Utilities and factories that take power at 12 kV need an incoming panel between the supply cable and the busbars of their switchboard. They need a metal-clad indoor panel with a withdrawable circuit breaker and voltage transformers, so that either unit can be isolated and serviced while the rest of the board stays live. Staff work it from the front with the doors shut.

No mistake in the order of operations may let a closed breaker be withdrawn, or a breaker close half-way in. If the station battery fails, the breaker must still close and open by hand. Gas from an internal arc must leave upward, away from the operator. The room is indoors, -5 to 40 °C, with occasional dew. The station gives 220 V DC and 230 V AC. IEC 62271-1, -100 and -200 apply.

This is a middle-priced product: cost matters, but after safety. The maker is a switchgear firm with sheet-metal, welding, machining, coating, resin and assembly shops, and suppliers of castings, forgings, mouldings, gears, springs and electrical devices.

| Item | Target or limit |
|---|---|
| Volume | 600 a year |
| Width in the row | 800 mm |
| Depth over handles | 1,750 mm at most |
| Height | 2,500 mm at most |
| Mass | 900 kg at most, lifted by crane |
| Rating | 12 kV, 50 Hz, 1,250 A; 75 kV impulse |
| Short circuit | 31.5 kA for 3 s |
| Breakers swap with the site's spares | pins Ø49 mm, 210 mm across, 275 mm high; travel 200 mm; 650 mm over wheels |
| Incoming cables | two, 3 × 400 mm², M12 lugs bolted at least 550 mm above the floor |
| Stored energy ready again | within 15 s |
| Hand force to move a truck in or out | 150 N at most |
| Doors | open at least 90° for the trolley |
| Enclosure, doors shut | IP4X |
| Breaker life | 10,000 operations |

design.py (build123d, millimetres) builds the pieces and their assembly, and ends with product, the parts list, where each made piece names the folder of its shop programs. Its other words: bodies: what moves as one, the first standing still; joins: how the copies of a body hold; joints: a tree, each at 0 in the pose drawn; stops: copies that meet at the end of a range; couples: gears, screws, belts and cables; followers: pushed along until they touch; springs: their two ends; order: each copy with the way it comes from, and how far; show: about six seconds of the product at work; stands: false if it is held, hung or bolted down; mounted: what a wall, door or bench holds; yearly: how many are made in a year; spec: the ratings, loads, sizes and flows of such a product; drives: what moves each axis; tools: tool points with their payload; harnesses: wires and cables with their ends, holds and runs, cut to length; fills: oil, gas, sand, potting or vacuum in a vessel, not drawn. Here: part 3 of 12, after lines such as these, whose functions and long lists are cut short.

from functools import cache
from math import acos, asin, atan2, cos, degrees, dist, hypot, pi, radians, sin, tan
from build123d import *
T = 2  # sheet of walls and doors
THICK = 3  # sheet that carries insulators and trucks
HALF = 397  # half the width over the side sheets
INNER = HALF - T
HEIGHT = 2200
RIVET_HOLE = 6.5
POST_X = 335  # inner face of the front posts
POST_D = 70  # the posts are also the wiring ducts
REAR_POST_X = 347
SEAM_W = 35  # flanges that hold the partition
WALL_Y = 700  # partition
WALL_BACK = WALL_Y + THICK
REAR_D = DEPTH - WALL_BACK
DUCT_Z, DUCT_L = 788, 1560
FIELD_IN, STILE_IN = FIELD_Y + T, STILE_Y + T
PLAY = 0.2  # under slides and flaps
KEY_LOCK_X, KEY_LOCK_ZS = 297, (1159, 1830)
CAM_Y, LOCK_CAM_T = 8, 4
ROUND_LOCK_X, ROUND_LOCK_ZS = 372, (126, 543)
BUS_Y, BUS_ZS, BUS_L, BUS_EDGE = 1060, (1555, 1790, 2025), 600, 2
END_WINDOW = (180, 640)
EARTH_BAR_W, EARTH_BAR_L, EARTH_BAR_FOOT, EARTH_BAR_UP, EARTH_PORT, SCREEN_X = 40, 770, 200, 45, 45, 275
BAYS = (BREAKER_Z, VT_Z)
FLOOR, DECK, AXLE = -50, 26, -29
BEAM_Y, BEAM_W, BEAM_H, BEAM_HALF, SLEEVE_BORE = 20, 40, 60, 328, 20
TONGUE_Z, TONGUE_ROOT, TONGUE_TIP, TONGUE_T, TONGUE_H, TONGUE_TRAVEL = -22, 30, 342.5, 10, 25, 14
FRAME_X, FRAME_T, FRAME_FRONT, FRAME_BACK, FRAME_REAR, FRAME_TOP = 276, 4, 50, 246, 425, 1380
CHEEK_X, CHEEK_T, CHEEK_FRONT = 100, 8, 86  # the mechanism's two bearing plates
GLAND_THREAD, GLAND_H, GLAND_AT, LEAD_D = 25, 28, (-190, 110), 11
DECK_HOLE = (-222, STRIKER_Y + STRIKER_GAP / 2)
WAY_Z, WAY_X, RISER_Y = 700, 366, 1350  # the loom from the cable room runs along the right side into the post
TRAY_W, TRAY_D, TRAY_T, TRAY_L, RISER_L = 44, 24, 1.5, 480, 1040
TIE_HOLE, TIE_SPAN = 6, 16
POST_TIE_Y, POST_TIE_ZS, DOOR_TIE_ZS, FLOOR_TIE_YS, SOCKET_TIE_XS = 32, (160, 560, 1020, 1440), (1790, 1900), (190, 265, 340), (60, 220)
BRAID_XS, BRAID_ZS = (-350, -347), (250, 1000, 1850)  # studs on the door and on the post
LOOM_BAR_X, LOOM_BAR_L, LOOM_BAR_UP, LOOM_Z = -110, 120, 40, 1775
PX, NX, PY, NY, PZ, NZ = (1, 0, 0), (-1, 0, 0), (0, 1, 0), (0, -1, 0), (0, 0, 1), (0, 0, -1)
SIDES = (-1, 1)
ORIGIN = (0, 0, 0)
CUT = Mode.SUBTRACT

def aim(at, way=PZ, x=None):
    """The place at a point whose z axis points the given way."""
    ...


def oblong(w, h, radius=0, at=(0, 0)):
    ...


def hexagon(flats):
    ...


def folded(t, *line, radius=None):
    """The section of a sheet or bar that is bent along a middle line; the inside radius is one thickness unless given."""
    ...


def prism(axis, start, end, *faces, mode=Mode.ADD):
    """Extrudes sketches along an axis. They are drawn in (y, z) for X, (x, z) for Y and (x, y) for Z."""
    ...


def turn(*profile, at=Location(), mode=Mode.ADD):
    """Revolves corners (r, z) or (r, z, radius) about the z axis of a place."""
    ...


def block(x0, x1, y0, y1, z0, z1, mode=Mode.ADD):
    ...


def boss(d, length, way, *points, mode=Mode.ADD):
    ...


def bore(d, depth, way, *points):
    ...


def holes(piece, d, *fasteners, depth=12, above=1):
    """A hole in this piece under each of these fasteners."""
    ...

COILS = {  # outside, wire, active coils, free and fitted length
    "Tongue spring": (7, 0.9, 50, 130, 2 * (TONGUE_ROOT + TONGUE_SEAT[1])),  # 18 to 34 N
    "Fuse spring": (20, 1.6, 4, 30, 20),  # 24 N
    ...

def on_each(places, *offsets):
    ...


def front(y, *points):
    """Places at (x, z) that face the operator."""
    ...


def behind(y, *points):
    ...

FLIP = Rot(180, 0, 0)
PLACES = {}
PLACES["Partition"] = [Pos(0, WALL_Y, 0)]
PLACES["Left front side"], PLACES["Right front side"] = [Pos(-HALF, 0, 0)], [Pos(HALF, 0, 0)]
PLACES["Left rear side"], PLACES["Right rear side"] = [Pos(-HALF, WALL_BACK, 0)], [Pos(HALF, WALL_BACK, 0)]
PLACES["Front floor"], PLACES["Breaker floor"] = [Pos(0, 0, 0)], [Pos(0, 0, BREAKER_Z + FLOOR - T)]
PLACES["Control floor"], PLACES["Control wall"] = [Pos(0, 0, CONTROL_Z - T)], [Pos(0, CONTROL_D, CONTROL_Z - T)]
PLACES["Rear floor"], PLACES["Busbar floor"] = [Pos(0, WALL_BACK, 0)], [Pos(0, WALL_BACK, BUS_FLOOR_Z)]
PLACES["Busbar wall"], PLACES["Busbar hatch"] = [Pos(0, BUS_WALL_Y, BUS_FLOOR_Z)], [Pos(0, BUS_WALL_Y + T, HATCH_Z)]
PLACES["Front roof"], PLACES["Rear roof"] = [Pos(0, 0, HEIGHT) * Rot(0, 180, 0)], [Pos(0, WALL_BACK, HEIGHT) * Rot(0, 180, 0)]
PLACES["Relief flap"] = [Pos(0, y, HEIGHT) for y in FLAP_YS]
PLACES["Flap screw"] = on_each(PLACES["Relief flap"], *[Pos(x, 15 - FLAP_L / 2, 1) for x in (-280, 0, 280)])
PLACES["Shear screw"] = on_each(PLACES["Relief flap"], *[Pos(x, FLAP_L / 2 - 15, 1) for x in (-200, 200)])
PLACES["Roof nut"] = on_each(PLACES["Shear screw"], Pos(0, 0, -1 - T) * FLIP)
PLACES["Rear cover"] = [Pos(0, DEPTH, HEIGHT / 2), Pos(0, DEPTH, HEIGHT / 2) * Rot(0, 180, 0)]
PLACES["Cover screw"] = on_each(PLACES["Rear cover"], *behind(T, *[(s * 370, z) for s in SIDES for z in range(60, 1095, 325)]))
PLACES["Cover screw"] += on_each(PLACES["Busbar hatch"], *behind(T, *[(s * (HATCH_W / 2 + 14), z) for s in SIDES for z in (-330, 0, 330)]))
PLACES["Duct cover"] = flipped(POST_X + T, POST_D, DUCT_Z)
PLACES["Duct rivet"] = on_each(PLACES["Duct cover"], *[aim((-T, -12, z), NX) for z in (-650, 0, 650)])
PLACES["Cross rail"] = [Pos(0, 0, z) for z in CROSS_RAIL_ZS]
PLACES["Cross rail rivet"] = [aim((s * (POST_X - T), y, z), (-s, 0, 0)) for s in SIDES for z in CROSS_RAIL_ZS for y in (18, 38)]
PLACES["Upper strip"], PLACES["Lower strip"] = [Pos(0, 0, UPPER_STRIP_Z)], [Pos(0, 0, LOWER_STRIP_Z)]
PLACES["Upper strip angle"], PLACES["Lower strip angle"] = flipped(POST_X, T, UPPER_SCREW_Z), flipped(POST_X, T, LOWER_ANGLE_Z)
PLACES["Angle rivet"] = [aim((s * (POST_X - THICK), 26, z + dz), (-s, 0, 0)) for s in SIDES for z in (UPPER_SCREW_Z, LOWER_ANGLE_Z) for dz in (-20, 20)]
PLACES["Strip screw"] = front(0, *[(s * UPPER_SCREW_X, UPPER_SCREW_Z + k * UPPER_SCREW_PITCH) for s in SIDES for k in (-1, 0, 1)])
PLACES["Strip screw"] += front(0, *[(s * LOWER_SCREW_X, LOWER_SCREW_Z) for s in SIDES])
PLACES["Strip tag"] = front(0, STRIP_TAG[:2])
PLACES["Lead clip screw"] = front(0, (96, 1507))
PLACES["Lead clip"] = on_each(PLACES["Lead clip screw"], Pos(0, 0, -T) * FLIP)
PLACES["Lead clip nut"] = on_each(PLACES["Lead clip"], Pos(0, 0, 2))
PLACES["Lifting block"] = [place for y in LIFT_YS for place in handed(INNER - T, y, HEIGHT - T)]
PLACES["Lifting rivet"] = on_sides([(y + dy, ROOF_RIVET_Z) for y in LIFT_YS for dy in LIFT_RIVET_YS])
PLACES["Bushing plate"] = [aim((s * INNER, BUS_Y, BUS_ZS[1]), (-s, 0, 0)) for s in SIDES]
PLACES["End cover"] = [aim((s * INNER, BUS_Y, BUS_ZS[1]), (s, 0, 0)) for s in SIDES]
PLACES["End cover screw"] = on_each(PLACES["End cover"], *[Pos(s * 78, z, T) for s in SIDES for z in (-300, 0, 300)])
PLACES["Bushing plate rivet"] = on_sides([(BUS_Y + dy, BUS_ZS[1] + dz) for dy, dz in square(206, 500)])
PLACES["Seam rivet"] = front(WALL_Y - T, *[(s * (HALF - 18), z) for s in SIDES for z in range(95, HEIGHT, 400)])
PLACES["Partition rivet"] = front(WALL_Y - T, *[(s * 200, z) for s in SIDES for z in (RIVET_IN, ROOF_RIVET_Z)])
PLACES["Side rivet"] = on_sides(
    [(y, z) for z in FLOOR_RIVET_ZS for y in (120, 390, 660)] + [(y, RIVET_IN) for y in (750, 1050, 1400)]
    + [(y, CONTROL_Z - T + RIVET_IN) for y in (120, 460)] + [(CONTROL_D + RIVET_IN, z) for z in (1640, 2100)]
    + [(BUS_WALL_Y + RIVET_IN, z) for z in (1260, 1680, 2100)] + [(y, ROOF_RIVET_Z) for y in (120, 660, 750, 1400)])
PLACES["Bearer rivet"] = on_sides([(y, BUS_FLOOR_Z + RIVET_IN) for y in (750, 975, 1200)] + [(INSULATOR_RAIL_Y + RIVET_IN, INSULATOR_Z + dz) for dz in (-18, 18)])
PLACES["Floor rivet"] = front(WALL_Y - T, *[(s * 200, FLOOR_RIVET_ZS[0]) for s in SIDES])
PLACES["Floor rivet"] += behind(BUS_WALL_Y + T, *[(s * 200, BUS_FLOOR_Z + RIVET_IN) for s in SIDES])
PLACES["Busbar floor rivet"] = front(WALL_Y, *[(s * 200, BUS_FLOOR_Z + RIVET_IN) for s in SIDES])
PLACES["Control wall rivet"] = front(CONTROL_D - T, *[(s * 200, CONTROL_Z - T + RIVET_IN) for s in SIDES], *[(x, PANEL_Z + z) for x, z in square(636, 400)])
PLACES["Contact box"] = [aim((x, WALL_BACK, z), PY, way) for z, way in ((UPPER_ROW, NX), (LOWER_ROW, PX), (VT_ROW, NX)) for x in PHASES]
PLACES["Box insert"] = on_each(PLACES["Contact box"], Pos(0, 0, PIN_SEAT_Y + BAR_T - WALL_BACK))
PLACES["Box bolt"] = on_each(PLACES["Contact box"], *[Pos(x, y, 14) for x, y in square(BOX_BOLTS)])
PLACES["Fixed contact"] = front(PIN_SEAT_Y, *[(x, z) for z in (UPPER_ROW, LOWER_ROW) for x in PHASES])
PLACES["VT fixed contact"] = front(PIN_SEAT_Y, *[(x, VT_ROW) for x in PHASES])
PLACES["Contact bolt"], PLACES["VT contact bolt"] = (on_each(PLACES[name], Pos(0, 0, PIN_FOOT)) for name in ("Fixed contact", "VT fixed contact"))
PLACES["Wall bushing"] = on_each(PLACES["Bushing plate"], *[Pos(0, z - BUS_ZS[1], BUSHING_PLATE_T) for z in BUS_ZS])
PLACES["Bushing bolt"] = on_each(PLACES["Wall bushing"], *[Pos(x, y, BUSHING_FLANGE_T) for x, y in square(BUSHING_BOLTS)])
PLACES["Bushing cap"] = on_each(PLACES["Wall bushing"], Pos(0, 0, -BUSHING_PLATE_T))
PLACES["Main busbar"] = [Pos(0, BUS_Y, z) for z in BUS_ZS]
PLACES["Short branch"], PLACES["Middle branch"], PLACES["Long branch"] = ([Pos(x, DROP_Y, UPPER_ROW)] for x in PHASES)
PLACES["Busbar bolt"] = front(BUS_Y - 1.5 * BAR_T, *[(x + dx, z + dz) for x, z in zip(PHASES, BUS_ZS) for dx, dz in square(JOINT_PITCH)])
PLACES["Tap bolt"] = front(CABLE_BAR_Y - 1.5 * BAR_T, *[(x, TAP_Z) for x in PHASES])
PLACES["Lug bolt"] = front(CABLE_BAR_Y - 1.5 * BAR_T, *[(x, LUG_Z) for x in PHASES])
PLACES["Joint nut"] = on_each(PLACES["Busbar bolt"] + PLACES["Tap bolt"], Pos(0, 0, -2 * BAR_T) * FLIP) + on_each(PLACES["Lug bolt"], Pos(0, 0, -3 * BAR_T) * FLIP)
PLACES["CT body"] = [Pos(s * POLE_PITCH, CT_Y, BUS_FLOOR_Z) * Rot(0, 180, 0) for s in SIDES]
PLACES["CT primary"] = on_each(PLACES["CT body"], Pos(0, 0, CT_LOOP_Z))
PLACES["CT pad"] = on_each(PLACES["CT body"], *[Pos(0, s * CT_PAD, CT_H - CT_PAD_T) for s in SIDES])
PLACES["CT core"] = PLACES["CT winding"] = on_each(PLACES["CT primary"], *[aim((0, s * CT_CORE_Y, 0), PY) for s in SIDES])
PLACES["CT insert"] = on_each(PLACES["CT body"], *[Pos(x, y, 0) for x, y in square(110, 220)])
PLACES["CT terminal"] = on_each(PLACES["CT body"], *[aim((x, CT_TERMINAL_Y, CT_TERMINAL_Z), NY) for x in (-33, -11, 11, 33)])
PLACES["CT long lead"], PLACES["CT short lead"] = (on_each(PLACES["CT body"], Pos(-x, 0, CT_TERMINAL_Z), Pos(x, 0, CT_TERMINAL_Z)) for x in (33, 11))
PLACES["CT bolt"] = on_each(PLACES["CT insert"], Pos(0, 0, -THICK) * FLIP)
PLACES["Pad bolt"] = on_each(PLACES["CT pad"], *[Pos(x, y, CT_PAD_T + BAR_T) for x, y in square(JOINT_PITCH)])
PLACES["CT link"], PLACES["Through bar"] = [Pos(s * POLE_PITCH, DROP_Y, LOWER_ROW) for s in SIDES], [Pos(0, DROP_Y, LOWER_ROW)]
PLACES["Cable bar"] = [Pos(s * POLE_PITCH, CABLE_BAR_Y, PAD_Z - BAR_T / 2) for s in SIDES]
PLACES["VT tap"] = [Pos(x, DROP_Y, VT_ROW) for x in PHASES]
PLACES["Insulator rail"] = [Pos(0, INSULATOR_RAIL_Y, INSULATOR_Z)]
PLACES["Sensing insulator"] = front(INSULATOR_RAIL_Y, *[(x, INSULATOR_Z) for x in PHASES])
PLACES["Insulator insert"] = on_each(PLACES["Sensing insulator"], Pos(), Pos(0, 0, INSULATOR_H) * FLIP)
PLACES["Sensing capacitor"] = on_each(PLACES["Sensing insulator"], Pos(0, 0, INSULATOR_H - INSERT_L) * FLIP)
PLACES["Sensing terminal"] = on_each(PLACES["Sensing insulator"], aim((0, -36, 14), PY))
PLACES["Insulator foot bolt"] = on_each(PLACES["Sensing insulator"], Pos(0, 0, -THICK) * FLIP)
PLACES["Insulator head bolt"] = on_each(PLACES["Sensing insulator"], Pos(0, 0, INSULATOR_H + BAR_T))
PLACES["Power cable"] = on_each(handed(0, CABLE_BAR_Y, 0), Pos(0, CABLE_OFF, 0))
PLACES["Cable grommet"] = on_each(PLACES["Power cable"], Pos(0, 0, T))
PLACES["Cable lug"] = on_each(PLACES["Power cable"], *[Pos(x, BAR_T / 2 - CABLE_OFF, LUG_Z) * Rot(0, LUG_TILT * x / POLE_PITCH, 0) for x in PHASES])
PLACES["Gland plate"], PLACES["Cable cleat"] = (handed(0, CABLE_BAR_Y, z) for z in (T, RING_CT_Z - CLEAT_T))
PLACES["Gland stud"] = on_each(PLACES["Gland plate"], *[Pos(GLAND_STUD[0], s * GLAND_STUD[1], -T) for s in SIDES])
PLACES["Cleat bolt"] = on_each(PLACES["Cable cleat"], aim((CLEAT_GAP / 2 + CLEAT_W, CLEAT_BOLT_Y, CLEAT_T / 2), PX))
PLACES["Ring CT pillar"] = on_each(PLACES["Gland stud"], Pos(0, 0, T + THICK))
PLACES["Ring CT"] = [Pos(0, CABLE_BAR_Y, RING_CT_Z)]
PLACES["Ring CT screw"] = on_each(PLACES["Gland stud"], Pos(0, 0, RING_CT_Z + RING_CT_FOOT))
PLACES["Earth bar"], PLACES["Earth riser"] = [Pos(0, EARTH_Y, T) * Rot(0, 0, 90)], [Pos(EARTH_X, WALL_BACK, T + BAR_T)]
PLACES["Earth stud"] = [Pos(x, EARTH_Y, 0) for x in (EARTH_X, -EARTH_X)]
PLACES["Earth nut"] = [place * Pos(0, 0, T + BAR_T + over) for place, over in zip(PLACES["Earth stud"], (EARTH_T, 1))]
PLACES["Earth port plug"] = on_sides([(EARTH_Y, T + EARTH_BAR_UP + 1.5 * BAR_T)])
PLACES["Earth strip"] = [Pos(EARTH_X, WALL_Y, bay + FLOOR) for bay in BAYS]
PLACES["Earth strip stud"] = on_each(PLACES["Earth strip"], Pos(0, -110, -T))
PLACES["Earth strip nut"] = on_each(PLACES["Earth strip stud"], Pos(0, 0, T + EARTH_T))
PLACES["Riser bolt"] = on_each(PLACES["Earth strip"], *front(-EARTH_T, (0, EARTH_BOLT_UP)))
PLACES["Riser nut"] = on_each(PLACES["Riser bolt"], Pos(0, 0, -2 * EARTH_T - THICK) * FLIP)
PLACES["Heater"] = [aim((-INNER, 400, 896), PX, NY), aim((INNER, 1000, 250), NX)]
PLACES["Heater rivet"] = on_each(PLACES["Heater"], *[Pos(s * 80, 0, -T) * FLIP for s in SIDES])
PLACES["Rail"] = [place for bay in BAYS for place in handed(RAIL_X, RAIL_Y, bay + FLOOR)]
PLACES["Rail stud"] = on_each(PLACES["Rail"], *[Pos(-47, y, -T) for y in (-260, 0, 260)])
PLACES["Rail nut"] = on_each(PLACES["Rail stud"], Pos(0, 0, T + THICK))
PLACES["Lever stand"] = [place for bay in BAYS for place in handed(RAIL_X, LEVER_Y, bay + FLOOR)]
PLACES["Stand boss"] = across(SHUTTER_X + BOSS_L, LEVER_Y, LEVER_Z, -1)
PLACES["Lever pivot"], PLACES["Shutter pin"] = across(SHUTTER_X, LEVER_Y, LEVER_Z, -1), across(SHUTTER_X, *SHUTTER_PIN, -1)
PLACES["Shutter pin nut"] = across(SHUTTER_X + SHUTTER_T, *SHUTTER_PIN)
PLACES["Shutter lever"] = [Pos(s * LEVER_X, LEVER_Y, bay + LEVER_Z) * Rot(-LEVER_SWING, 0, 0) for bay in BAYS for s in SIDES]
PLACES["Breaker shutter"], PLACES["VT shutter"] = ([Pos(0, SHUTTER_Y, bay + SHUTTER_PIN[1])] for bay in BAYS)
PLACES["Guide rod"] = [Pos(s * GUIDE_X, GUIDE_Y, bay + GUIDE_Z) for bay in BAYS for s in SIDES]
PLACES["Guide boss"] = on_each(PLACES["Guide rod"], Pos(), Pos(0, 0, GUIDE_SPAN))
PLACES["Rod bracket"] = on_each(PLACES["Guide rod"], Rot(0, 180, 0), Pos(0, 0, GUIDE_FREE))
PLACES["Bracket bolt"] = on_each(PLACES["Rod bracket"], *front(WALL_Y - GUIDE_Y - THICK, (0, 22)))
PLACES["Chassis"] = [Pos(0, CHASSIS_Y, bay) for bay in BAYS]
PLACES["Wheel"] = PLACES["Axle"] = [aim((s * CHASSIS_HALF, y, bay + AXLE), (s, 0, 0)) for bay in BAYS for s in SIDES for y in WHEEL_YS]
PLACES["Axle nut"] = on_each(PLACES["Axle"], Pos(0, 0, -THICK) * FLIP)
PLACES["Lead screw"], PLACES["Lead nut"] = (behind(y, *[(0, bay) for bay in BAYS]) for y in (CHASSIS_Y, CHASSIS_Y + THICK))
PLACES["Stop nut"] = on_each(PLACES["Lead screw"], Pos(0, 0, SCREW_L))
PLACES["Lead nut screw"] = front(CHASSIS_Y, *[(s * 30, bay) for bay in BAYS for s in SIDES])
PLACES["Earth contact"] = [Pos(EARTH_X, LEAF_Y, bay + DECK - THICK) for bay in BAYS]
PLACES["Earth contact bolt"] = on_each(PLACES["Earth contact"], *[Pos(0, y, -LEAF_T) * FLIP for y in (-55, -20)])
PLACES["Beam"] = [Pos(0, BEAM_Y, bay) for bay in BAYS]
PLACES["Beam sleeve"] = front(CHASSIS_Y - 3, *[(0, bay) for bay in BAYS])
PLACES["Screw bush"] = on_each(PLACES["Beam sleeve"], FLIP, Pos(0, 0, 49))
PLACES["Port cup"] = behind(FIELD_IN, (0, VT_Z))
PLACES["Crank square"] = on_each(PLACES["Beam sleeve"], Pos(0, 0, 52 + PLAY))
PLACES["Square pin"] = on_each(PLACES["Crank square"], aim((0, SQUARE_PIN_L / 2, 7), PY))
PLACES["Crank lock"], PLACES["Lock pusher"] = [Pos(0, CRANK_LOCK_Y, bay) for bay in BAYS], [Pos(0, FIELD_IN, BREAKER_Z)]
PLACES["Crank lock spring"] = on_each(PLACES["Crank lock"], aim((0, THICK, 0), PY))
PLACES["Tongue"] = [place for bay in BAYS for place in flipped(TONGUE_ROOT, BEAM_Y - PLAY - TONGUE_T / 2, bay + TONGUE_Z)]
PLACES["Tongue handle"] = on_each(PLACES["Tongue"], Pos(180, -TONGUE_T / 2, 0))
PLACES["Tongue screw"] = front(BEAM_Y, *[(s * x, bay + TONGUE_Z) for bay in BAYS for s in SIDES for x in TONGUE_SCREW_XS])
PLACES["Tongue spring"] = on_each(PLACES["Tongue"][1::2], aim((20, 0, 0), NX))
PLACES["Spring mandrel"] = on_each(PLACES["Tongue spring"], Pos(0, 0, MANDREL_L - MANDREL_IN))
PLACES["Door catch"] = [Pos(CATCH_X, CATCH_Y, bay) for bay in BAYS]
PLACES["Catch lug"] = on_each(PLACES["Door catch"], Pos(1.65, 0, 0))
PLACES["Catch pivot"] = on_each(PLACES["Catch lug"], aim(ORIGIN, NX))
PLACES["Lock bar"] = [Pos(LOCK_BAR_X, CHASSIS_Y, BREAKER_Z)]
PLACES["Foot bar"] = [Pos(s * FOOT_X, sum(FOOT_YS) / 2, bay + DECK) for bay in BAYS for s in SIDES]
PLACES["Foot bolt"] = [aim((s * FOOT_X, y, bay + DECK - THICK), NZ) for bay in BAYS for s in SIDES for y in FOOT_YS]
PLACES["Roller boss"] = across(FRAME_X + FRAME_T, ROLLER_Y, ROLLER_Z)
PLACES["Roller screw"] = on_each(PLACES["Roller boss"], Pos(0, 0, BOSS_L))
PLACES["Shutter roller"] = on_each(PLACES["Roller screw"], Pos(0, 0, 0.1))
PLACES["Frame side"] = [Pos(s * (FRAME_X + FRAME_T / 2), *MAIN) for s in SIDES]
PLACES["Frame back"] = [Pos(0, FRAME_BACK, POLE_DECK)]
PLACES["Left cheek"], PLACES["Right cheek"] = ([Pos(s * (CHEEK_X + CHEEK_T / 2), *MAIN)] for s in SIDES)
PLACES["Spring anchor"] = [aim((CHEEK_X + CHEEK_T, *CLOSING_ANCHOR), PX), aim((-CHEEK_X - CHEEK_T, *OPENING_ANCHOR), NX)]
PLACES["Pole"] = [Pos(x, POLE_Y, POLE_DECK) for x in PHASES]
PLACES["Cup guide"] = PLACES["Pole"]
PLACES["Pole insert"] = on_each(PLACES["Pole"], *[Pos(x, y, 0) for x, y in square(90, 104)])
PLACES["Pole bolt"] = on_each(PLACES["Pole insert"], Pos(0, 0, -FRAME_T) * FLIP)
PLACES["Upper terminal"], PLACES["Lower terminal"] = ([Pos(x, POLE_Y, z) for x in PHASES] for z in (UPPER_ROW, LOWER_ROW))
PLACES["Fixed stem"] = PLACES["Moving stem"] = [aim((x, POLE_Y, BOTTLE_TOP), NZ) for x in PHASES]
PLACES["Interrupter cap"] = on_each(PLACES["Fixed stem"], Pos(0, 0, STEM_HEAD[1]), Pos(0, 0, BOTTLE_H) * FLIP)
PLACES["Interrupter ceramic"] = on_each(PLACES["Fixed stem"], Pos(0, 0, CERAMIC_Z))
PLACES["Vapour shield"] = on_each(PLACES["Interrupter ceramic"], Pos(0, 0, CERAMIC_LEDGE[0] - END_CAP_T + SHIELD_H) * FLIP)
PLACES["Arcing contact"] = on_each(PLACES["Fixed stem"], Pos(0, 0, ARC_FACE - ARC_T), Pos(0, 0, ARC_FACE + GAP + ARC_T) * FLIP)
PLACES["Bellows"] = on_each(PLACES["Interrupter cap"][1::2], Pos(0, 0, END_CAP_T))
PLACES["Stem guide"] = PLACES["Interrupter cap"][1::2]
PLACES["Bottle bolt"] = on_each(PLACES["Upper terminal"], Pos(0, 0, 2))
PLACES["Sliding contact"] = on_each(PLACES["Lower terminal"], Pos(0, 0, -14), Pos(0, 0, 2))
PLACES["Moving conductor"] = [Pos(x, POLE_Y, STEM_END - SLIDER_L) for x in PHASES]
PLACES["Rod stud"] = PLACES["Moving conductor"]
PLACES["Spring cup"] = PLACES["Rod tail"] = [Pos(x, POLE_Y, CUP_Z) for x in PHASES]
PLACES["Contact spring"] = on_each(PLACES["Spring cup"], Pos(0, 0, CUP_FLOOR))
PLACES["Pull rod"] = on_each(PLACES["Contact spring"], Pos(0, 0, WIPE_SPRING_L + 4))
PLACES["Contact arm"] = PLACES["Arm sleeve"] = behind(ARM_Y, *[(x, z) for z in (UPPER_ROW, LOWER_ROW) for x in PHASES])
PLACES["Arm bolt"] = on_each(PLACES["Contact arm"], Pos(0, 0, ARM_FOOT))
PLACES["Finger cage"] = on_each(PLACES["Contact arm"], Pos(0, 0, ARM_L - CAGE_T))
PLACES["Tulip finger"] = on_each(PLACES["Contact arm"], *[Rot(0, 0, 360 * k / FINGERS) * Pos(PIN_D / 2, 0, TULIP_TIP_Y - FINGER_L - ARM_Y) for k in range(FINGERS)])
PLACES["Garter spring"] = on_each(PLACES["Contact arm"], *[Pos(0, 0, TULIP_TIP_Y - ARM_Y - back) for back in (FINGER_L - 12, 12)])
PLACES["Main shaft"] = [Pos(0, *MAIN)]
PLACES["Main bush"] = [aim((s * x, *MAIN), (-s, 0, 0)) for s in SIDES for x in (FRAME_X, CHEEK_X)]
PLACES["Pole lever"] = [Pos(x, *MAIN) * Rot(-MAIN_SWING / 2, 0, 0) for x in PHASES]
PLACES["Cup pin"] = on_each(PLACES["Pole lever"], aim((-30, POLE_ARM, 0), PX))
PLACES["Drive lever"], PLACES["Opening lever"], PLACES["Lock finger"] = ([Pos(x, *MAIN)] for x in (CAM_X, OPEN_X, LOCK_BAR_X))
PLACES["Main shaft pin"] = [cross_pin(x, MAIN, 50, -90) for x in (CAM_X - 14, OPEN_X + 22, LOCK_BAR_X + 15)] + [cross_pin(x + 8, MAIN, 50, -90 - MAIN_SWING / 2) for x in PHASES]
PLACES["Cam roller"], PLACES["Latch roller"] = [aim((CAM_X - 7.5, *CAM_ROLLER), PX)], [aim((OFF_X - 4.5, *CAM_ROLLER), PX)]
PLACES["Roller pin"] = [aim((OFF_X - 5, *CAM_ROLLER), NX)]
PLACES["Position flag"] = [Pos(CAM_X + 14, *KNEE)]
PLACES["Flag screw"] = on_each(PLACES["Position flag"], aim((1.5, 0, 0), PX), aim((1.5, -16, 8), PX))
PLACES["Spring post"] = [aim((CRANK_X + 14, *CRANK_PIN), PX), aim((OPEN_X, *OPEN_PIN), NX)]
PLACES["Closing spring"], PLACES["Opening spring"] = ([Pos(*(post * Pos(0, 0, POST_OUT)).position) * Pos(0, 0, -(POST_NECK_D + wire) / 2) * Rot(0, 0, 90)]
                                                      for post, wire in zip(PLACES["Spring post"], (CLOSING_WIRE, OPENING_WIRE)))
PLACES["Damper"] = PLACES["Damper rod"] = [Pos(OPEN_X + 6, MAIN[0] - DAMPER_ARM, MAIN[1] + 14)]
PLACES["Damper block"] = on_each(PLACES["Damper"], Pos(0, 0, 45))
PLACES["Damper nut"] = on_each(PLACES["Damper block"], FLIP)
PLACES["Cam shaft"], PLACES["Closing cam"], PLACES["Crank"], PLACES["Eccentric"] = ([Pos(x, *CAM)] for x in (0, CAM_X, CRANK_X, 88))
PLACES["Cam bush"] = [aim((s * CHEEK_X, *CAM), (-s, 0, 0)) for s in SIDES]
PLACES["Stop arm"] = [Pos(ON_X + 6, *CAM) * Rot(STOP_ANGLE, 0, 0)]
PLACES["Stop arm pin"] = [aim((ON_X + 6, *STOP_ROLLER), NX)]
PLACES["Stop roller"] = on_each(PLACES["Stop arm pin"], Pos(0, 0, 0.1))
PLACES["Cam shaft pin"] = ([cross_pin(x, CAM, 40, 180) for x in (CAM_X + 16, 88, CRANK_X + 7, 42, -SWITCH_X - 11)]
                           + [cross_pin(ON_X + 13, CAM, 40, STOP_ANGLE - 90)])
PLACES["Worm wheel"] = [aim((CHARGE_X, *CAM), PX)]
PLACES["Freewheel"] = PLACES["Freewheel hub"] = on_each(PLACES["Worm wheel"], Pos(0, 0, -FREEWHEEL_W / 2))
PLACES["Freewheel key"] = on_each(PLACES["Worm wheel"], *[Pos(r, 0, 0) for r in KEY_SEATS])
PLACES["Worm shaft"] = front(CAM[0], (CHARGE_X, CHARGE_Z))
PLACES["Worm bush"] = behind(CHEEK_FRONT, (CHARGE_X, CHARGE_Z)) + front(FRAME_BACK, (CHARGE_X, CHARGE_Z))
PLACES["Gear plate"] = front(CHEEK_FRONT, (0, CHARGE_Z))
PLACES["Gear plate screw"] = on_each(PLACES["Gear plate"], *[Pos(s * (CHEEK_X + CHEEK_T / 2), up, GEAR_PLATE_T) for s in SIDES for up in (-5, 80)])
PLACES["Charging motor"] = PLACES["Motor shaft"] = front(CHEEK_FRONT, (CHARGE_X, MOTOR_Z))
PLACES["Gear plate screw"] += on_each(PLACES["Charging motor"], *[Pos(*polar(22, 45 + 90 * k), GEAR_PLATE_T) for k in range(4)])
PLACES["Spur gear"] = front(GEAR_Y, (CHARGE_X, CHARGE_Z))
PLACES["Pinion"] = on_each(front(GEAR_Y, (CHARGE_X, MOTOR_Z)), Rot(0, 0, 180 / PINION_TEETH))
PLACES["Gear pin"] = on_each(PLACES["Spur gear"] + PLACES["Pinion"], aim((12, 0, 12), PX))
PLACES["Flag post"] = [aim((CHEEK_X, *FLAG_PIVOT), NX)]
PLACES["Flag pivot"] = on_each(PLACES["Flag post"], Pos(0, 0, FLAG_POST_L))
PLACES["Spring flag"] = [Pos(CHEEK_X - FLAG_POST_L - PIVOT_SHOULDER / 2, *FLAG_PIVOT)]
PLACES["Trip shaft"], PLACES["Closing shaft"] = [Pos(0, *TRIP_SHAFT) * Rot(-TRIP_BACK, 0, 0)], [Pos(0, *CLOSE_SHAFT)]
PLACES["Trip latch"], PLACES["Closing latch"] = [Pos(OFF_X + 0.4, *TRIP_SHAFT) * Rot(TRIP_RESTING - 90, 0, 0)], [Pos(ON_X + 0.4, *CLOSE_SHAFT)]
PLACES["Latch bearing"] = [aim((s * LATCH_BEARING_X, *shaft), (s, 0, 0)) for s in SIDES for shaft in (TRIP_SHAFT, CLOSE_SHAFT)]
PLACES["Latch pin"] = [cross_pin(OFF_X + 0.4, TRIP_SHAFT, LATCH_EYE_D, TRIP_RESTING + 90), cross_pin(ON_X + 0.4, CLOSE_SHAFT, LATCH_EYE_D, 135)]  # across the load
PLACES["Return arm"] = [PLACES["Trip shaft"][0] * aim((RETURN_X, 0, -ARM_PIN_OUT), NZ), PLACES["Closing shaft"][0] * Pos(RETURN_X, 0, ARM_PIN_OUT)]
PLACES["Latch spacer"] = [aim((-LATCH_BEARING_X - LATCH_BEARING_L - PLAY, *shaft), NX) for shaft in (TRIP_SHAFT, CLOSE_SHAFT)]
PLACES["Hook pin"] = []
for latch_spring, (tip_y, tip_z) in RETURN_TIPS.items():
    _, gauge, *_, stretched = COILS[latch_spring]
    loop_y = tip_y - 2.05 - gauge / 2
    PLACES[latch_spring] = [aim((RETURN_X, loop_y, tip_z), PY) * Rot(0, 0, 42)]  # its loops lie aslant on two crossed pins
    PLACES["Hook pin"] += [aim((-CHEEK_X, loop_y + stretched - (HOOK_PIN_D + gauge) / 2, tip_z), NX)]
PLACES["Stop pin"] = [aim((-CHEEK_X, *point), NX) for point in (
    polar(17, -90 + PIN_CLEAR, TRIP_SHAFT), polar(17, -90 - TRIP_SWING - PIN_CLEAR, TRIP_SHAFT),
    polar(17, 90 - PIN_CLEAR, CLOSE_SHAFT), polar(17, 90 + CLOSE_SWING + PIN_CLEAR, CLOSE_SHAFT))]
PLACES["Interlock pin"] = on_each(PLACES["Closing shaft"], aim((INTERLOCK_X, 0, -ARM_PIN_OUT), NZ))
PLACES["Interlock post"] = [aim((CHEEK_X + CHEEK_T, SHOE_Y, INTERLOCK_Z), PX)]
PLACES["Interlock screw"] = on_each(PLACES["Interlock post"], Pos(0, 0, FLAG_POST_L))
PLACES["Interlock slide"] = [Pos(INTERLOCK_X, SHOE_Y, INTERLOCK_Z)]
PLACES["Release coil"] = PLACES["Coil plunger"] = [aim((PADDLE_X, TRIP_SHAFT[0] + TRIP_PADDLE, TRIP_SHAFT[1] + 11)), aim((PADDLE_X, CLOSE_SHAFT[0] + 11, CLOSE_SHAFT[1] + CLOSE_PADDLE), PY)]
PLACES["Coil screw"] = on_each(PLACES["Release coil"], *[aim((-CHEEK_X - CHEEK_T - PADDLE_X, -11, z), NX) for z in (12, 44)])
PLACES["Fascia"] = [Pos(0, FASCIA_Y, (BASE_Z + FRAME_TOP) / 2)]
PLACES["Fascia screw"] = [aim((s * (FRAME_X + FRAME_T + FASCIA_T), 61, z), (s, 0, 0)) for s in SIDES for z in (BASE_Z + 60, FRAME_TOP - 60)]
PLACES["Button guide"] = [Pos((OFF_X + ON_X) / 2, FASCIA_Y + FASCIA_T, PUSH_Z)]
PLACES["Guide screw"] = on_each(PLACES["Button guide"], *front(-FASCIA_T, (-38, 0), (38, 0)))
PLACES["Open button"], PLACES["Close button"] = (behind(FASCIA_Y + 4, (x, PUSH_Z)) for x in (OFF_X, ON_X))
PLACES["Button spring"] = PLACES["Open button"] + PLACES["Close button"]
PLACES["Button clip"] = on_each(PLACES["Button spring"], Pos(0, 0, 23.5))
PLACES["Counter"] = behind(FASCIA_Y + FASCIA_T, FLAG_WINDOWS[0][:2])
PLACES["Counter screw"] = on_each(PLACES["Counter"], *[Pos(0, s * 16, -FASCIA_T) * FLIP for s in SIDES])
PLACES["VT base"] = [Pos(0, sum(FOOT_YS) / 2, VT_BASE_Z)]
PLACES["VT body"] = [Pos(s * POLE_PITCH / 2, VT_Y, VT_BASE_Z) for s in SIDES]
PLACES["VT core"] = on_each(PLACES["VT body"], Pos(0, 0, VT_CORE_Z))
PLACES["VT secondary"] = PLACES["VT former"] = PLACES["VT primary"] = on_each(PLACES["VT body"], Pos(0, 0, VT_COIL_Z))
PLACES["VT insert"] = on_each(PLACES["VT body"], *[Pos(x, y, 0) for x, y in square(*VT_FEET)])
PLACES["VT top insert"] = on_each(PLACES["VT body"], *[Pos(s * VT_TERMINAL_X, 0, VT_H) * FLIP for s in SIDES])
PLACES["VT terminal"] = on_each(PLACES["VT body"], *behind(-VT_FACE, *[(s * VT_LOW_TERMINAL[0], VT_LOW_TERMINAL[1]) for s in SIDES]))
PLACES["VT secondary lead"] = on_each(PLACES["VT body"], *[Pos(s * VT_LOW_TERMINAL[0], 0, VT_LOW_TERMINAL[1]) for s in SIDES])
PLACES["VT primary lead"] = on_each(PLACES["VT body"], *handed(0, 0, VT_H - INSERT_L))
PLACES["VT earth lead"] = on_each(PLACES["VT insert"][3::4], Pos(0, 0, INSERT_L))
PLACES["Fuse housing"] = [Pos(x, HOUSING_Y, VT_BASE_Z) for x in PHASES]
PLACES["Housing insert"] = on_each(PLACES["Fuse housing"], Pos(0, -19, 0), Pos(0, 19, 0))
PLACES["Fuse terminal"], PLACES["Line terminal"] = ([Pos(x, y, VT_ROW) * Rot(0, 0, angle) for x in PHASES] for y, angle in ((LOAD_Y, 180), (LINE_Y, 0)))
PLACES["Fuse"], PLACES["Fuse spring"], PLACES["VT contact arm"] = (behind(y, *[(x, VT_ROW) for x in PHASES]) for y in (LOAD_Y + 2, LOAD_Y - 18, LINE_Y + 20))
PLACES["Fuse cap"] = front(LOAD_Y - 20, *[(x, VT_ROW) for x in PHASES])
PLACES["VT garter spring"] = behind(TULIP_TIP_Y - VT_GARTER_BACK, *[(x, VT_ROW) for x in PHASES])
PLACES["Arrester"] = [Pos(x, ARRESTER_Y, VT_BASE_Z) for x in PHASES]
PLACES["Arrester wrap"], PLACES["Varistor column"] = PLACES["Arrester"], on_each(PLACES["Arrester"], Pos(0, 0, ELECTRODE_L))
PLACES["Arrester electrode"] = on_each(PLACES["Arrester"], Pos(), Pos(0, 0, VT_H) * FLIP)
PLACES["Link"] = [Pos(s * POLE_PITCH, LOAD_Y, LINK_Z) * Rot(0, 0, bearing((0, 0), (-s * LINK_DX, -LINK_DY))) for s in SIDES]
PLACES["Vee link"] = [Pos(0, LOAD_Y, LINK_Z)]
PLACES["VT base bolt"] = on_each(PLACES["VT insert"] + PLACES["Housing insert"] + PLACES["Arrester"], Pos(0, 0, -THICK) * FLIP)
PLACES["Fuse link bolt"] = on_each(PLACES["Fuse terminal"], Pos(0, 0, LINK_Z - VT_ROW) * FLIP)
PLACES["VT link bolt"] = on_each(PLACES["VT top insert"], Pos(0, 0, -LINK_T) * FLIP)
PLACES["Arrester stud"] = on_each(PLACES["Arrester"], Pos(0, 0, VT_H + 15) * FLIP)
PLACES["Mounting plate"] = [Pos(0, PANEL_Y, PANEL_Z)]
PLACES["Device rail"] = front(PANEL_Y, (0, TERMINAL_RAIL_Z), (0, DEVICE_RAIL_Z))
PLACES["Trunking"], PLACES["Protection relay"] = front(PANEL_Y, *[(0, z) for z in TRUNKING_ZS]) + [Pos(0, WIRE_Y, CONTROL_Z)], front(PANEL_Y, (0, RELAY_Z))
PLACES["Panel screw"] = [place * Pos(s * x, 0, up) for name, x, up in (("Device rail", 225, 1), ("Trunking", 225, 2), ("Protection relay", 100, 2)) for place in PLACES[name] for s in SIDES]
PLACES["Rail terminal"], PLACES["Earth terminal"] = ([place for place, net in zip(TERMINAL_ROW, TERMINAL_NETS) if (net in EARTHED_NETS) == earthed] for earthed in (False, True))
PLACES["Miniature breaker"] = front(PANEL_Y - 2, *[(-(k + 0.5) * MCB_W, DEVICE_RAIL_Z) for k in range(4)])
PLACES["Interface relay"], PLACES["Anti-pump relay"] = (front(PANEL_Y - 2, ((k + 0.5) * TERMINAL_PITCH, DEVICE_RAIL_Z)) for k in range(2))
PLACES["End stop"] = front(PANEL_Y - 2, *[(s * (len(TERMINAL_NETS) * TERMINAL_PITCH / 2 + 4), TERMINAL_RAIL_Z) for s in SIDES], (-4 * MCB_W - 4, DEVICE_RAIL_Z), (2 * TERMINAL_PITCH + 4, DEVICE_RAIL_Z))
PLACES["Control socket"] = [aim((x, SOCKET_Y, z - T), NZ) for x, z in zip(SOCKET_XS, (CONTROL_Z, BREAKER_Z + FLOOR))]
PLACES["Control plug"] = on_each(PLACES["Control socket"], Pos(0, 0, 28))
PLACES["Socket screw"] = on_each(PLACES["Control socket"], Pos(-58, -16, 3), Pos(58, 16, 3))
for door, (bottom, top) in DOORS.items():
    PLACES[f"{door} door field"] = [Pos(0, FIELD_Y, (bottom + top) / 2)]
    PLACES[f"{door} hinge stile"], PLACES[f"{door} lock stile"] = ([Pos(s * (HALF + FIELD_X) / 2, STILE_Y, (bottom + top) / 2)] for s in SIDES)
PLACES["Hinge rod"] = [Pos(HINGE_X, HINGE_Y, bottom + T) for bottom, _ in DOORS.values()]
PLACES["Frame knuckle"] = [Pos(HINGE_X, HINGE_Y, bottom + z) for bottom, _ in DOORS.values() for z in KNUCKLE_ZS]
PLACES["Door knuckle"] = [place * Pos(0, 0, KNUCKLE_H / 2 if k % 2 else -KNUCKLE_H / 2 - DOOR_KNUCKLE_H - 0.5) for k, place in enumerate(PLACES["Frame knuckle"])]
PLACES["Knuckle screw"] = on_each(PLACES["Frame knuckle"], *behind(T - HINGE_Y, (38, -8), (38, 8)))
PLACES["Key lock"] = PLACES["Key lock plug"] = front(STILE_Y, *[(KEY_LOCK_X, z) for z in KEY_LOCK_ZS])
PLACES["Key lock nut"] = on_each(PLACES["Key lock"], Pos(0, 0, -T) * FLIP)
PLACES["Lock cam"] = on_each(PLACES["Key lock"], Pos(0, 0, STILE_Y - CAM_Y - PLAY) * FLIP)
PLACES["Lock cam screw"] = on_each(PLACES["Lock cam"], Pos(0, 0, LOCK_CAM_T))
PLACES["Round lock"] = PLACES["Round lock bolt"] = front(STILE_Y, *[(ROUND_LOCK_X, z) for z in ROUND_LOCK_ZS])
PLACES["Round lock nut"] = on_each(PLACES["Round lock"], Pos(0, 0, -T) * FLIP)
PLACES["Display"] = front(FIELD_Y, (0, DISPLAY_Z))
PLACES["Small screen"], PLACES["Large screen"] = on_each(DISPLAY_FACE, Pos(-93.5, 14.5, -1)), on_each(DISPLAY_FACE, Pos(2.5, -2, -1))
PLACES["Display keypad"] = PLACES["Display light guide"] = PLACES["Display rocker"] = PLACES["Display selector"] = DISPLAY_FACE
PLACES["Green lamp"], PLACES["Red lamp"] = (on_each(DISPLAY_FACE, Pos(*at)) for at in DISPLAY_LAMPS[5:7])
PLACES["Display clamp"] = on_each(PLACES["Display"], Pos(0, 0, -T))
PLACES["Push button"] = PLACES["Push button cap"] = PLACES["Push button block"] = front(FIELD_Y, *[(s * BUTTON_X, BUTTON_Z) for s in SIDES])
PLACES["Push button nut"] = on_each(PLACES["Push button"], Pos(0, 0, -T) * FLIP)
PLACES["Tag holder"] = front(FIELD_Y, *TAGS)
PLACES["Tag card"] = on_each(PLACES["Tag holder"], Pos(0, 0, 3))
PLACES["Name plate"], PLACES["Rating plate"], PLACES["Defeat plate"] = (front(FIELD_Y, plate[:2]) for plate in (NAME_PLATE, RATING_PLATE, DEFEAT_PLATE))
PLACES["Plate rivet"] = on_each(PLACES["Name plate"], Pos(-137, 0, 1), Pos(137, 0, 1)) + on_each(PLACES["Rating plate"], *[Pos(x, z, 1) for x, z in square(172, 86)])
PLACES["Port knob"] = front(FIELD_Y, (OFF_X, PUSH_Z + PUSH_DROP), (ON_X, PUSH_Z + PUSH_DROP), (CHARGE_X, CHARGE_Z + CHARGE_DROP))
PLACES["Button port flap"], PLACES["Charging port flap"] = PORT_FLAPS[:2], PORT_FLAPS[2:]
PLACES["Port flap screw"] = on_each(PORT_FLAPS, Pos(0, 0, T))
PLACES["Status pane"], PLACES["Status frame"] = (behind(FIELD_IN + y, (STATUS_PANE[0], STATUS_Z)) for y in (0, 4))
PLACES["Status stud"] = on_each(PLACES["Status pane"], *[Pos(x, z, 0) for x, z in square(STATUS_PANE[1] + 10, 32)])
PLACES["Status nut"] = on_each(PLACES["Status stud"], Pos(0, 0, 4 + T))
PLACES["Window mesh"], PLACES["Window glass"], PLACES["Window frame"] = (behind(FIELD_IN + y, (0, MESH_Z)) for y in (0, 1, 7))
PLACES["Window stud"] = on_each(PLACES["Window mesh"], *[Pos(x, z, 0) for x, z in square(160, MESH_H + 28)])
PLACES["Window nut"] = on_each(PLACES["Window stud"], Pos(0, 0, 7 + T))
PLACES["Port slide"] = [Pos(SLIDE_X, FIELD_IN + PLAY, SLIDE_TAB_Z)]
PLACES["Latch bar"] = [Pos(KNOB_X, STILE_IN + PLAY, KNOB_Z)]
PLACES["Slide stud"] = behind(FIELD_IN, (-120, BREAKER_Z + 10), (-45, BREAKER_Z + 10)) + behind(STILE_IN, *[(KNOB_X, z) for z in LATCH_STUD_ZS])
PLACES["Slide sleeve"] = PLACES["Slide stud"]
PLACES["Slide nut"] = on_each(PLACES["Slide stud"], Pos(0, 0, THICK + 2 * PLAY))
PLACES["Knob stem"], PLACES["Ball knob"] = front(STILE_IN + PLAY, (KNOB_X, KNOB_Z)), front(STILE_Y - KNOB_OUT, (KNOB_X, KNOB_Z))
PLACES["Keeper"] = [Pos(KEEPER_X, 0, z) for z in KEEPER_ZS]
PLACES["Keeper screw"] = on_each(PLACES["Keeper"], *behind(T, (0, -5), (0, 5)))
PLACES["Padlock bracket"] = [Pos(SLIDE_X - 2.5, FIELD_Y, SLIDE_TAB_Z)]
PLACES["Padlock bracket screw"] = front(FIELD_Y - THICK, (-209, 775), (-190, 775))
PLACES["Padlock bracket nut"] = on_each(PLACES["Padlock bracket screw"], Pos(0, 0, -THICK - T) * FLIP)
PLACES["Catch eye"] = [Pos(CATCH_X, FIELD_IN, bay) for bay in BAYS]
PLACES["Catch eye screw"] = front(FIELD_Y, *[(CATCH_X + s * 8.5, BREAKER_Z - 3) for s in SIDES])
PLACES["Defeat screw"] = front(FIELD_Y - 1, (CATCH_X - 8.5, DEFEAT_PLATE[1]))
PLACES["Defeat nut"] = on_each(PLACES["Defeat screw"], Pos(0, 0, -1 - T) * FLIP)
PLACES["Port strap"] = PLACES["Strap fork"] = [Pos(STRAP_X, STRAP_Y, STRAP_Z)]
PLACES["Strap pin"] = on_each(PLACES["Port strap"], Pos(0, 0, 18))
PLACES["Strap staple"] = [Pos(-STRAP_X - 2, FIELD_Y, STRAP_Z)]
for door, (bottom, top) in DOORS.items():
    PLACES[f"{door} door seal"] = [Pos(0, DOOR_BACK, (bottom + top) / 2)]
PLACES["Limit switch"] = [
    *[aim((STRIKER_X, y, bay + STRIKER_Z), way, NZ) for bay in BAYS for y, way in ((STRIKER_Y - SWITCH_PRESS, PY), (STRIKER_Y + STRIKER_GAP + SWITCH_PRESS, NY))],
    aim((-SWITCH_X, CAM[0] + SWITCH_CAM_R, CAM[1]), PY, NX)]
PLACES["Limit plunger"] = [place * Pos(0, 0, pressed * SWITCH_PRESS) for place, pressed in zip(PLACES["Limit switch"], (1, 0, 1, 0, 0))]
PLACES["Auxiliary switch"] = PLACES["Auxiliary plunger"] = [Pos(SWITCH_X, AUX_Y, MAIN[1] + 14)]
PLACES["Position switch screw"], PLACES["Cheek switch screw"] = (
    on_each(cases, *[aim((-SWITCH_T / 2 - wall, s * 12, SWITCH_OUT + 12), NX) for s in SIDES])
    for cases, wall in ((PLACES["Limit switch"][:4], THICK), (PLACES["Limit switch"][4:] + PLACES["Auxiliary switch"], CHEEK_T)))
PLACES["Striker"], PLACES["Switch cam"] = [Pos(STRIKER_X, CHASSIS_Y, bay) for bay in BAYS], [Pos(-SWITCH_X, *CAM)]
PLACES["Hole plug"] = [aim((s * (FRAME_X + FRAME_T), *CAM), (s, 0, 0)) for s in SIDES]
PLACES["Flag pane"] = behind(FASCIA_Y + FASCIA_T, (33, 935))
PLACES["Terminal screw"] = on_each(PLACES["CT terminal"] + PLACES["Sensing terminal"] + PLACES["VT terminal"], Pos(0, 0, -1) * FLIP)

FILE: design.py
PLACES["Wire tray"] = [aim((INNER, y, WAY_Z), NX) for y in (370, RISER_Y - 280)]
PLACES["Riser tray"] = [aim((INNER, RISER_Y, 600), NX, PZ)]
PLACES["Tray rivet"] = [place * Pos(s * (length / 2 - 100), -14, -T) * FLIP for name, length in (("Wire tray", TRAY_L), ("Riser tray", RISER_L)) for place in PLACES[name] for s in SIDES]
PLACES["Grommet"] = on_each(PLACES["Duct cover"], *behind(T, (WAY_X - POST_X - T, WAY_Z - DUCT_Z)))
PLACES["Partition grommet"] = behind(WALL_Y + THICK, (340, WAY_Z))
PLACES["Deck grommet"] = [Pos(*DECK_HOLE, bay + DECK) for bay in BAYS]
PLACES["Floor bush"] = [Pos(-WAY_X, 44, T)]
PLACES["Lead gland"] = [Pos(*GLAND_AT, FRAME_TOP)]
PLACES["Loom bar"] = behind(FIELD_IN, (LOOM_BAR_X, LOOM_Z))
PLACES["Braid stud"] = behind(STILE_IN, *[(BRAID_XS[0], z + 120) for z in BRAID_ZS])
PLACES["Post stud"] = front(T, *[(BRAID_XS[1], z) for z in BRAID_ZS])
PLACES["Braid nut"] = on_each(PLACES["Braid stud"], Pos(0, 0, 2)) + on_each(PLACES["Post stud"], Pos(0, 0, T + 1))

# one standard part in two uses: the copies of the second use follow those of the first
SAME_PART = {"Arm bolt": "Contact bolt", "Lug bolt": "Busbar bolt", "Fuse link bolt": "VT link bolt", "Round lock nut": "Key lock nut", "Status nut": "Window nut",
             "Riser nut": "Earth nut", "Earth strip nut": "Rail nut", "Flap screw": "Cover screw", "Seam rivet": "Partition rivet", "Stop roller": "Latch roller"}


# ================================================================ standard parts
HEX = {4: (7, 2.8, 3.2), 5: (8, 3.5, 4.7), 6: (10, 4, 5.2), 8: (13, 5.3, 6.8), 10: (16, 6.4, 8.4), 12: (18, 7.5, 10.8)}  # flats, head, nut
FLANGED = {6: (14.2, 1.1, 6.6), 8: (17.9, 1.2, 8.1), 12: (26, 1.8, 11.5)}  # flange, its edge, bolt head
CAP_HEAD = {4: (7, 3), 5: (8.5, 4), 6: (10, 5), 12: (18, 10), 16: (24, 14)}  # head, key
BUTTON_HEAD = {5: (9.5, 2.75, 3), 6: (10.5, 3.3, 4), 8: (14, 4.4, 5)}  # head, height, key
PAN_HEAD = {3: (5.6, 2.4), 4: (8, 3.1), 4.2: (8, 3.5), 5: (9.5, 3.7), 6: (12, 4.6), 6.3: (12, 5.2)}


@cache
def make_hex_bolt(d, length):
    with BuildPart() as bolt:
        prism("Z", 0, HEX[d][1], hexagon(HEX[d][0]))
        boss(d, length, NZ, ORIGIN)
    return bolt.part


@cache
def make_flange_bolt(d, length):
    with BuildPart() as bolt:
        boss(FLANGED[d][0], FLANGED[d][1], PZ, ORIGIN)
        prism("Z", 0, FLANGED[d][2], hexagon(HEX[d][0]))
        boss(d, length, NZ, ORIGIN)
    return bolt.part


@cache
def make_cap_screw(d, length):
    with BuildPart() as screw:
        boss(CAP_HEAD[d][0], d, PZ, ORIGIN)
        prism("Z", d / 2, d, hexagon(CAP_HEAD[d][1]), mode=CUT)
        boss(d, length, NZ, ORIGIN)
    return screw.part


@cache
def make_button_screw(d, length):
    head, high, key = BUTTON_HEAD[d]
    with BuildPart() as screw:
        turn((0, -length), (d / 2, -length), (d / 2, 0), (head / 2, 0), (head / 2, 0.3 * high), (0.3 * head, high), (0, high))
        prism("Z", 0.4 * high, high, hexagon(key), mode=CUT)
    return screw.part


@cache
def make_pan_screw(d, length, pointed=False):
    head, high = PAN_HEAD[d]
    tip = ((0.1 * d, -length), (d / 2, 0.8 * d - length)) if pointed else ((d / 2, -length),)
    with BuildPart() as screw:
        turn((0, -length), *tip, (d / 2, 0), (head / 2, 0), (head / 2, high / 2), (0.32 * head, high), (0, high))
        for w, h in ((0.5 * head, 0.12 * head), (0.12 * head, 0.5 * head)):
            prism("Z", 0.4 * high, high, oblong(w, h), mode=CUT)
    return screw.part


@cache
def make_shoulder_screw(d, shoulder, thread, thread_l, head, head_h):
    with BuildPart() as screw:
        boss(thread, thread_l, NZ, ORIGIN)
        boss(d, shoulder, PZ, ORIGIN)
        boss(head, head_h, PZ, (0, 0, shoulder))
        prism("Z", shoulder + 0.4 * head_h, shoulder + head_h, hexagon(d / 2), mode=CUT)
    return screw.part


@cache
def make_nut(d, flats=None, high=None):
    with BuildPart() as nut:
        prism("Z", 0, high or HEX[d][2], hexagon(flats or HEX[d][0]))
        Hole(d / 2)
    return nut.part


@cache
def make_lock_nut(d):
    flats, _, high = HEX[d]
    with BuildPart() as nut:
        prism("Z", 0, high, hexagon(flats))
        turn((0, high), (0.47 * flats, high), (0.4 * flats, high + 0.3 * d), (0, high + 0.3 * d))
        Hole(d / 2)
    return nut.part


@cache
def make_flange_nut(d):
    with BuildPart() as nut:
        boss(FLANGED[d][0], FLANGED[d][1], PZ, ORIGIN)
        prism("Z", 0, d, hexagon(HEX[d][0]))
        Hole(d / 2)
    return nut.part


def make_washer_nut(d, washer, thick):
    """Its captive conical washer is drawn pressed flat."""
    with BuildPart() as nut:
        boss(washer, thick, PZ, ORIGIN)
        prism("Z", thick, thick + HEX[d][2], hexagon(HEX[d][0]))
        Hole(d / 2)
        bore(d + 1, thick, PZ, ORIGIN)
    return nut.part


def make_washer_screw(screw, washer, thick):
    """A screw or bolt on its captive conical washer, which is drawn pressed flat."""
    with BuildPart() as pair:
        add(screw.moved(Pos(0, 0, thick)))
        boss(washer, thick, PZ, ORIGIN)
    return pair.part


@cache
def make_clinch_nut(d, shank, body, high):
    with BuildPart() as nut:
        turn((d / 2, -0.9), (shank / 2, -0.9), (shank / 2, 0), (body / 2, 0), (body / 2, high), (d / 2, high))
    return nut.part


@cache
def make_ring(inside, outside, high):
    """Washers, sleeves and rollers."""
    with BuildPart() as ring:
        boss(outside, high, PZ, ORIGIN)
        Hole(inside / 2)
    return ring.part


@cache
def make_pin(d, length):
    """Dowel pins and clinch studs."""
    with BuildPart() as pin:
        boss(d, length, PZ, ORIGIN)
        chamfer(pin.edges().sort_by(Axis.Z)[-1], d / 10)
    return pin.part


@cache
def make_spring_pin(d, length):
    with BuildPart() as pin:
        turn((0.3 * d, 0), (d / 2, 0), (d / 2, 0.2 * d - length), (0.44 * d, -length), (0.3 * d, -length))
    return pin.part


@cache
def make_weld_stud(d, length):
    with BuildPart() as stud:
        boss(d + 1.5, 1, PZ, ORIGIN)
        boss(d, length, PZ, ORIGIN)
    return stud.part


@cache
def make_e_clip(groove, outside, thick):
    with BuildPart() as clip:
        boss(outside, thick, PZ, ORIGIN)
        Hole(groove / 2)
        block(0, outside, -0.42 * groove, 0.42 * groove, 0, thick, CUT)
    return clip.part


@cache
def make_blind_rivet(d, grip):
    """As set, with the mandrel's stump in it."""
    with BuildPart() as rivet:
        turn((0, 0.15 * d), (0.3 * d, 0.15 * d), (0.3 * d, 0.38 * d), (1.04 * d, 0.14 * d), (1.04 * d, 0), (d / 2, 0), (d / 2, -grip),
             (0.72 * d, -grip), (0.54 * d, -grip - d), (0, -grip - d))
    return rivet.part


@cache
def make_flanged_bush(inside, outside, length, flange, thick):
    with BuildPart() as bush:
        turn((inside / 2, thick - length), (outside / 2, thick - length), (outside / 2, 0), (flange / 2, 0), (flange / 2, thick), (inside / 2, thick))
    return bush.part


def coil_spring(name):
    """The room of the coils; a spring that pulls has a loop at each end."""
    outer, wire, _, free, fitted = COILS[name]
    loop = outer - wire if free < fitted else 0
    with BuildPart() as spring:
        boss(outer, fitted - 1.6 * loop, PZ, (0, 0, 0.8 * loop))
        bore(outer - 2 * wire, fitted, PZ, ORIGIN)
        if loop:
            with Locations(*behind(0, (0, loop / 2), (0, fitted - loop / 2))):
                Torus(loop / 2, wire / 2 - 0.02)
            boss(outer + 1, fitted, PZ, ORIGIN, mode=Mode.INTERSECT)
    return spring.part


# ================================================================ enclosure
def tie_holes(way, across, *points, depth=CHEEK_T):
    """A pair of holes for a cable tie at each point"""
    bore(TIE_HOLE, depth, way, *[Vector(point) + Vector(across) * (s * TIE_SPAN / 2) for point in points for s in SIDES])


def front_side(name, s):
    """A side sheet with the post folded on it; s is -1 on the left."""
    post, skin = s * (POST_X + T / 2 - HALF), -s * T / 2
    with BuildPart() as side:
        prism("Z", 0, HEIGHT, folded(T, (post, POST_D), (post, T / 2), (skin, T / 2), (skin, WALL_Y - T / 2), (-s * SEAM_W, WALL_Y - T / 2)))
        holes(name, RIVET_HOLE, "Side rivet", "Seam rivet", "Duct rivet", "Cross rail rivet", "Angle rivet", "Lifting rivet")
        prism("X", post - T, post + T, *[oblong(TONGUE_T + 0.4, TONGUE_H + 0.4, at=(BEAM_Y - PLAY - TONGUE_T / 2, bay + TONGUE_Z)) for bay in BAYS], mode=CUT)
        if s < 0:
            holes(name, 6.6, "Knuckle screw")
            holes(name, 6, "Post stud", depth=0, above=T)
            tie_holes(PX, PY, *[(post - T, POST_TIE_Y, z) for z in POST_TIE_ZS + DOOR_TIE_ZS])
        else:
            tie_holes(NX, PY, *[(post + T, POST_TIE_Y, z) for z in POST_TIE_ZS[2:]])
            holes(name, 4.9, "Tray rivet")
            holes(name, 5.5, "Keeper screw")
            prism("X", post - T, post + T, *[oblong(6, 70, 1, (CAM_Y + 3, z)) for z in KEY_LOCK_ZS], mode=CUT)
            prism("Y", 0, T, *[oblong(9, 23, 2, (ROUND_LOCK_X - HALF, z)) for z in ROUND_LOCK_ZS], mode=CUT)
        holes(name, RIVET_HOLE, "Heater rivet")
    return side.part


def make_left_front_side():
    return front_side("Left front side", -1)


def make_right_front_side():
    return front_side("Right front side", 1)


def rear_side(name, s):
    skin = -s * T / 2
    with BuildPart() as side:
        prism("Z", 0, HEIGHT, folded(T, (-s * SEAM_W, T / 2), (skin, T / 2), (skin, REAR_D - T / 2), (s * (REAR_POST_X - HALF), REAR_D - T / 2)))
        prism("X", 0, -s * T, oblong(*END_WINDOW, 6, (BUS_Y - WALL_BACK, BUS_ZS[1])), mode=CUT)
        holes(name, RIVET_HOLE, "Side rivet", "Seam rivet", "Bearer rivet", "Bushing plate rivet", "Lifting rivet", "Heater rivet")
        holes(name, 5, "Cover screw")
        holes(name, 4.9, "Tray rivet")
        holes(name, EARTH_PORT, "Earth port plug")  # for the link to the next panel's earth bar
    return side.part


def make_left_rear_side():
    return rear_side("Left rear side", -1)


def make_right_rear_side():
    return rear_side("Right rear side", 1)
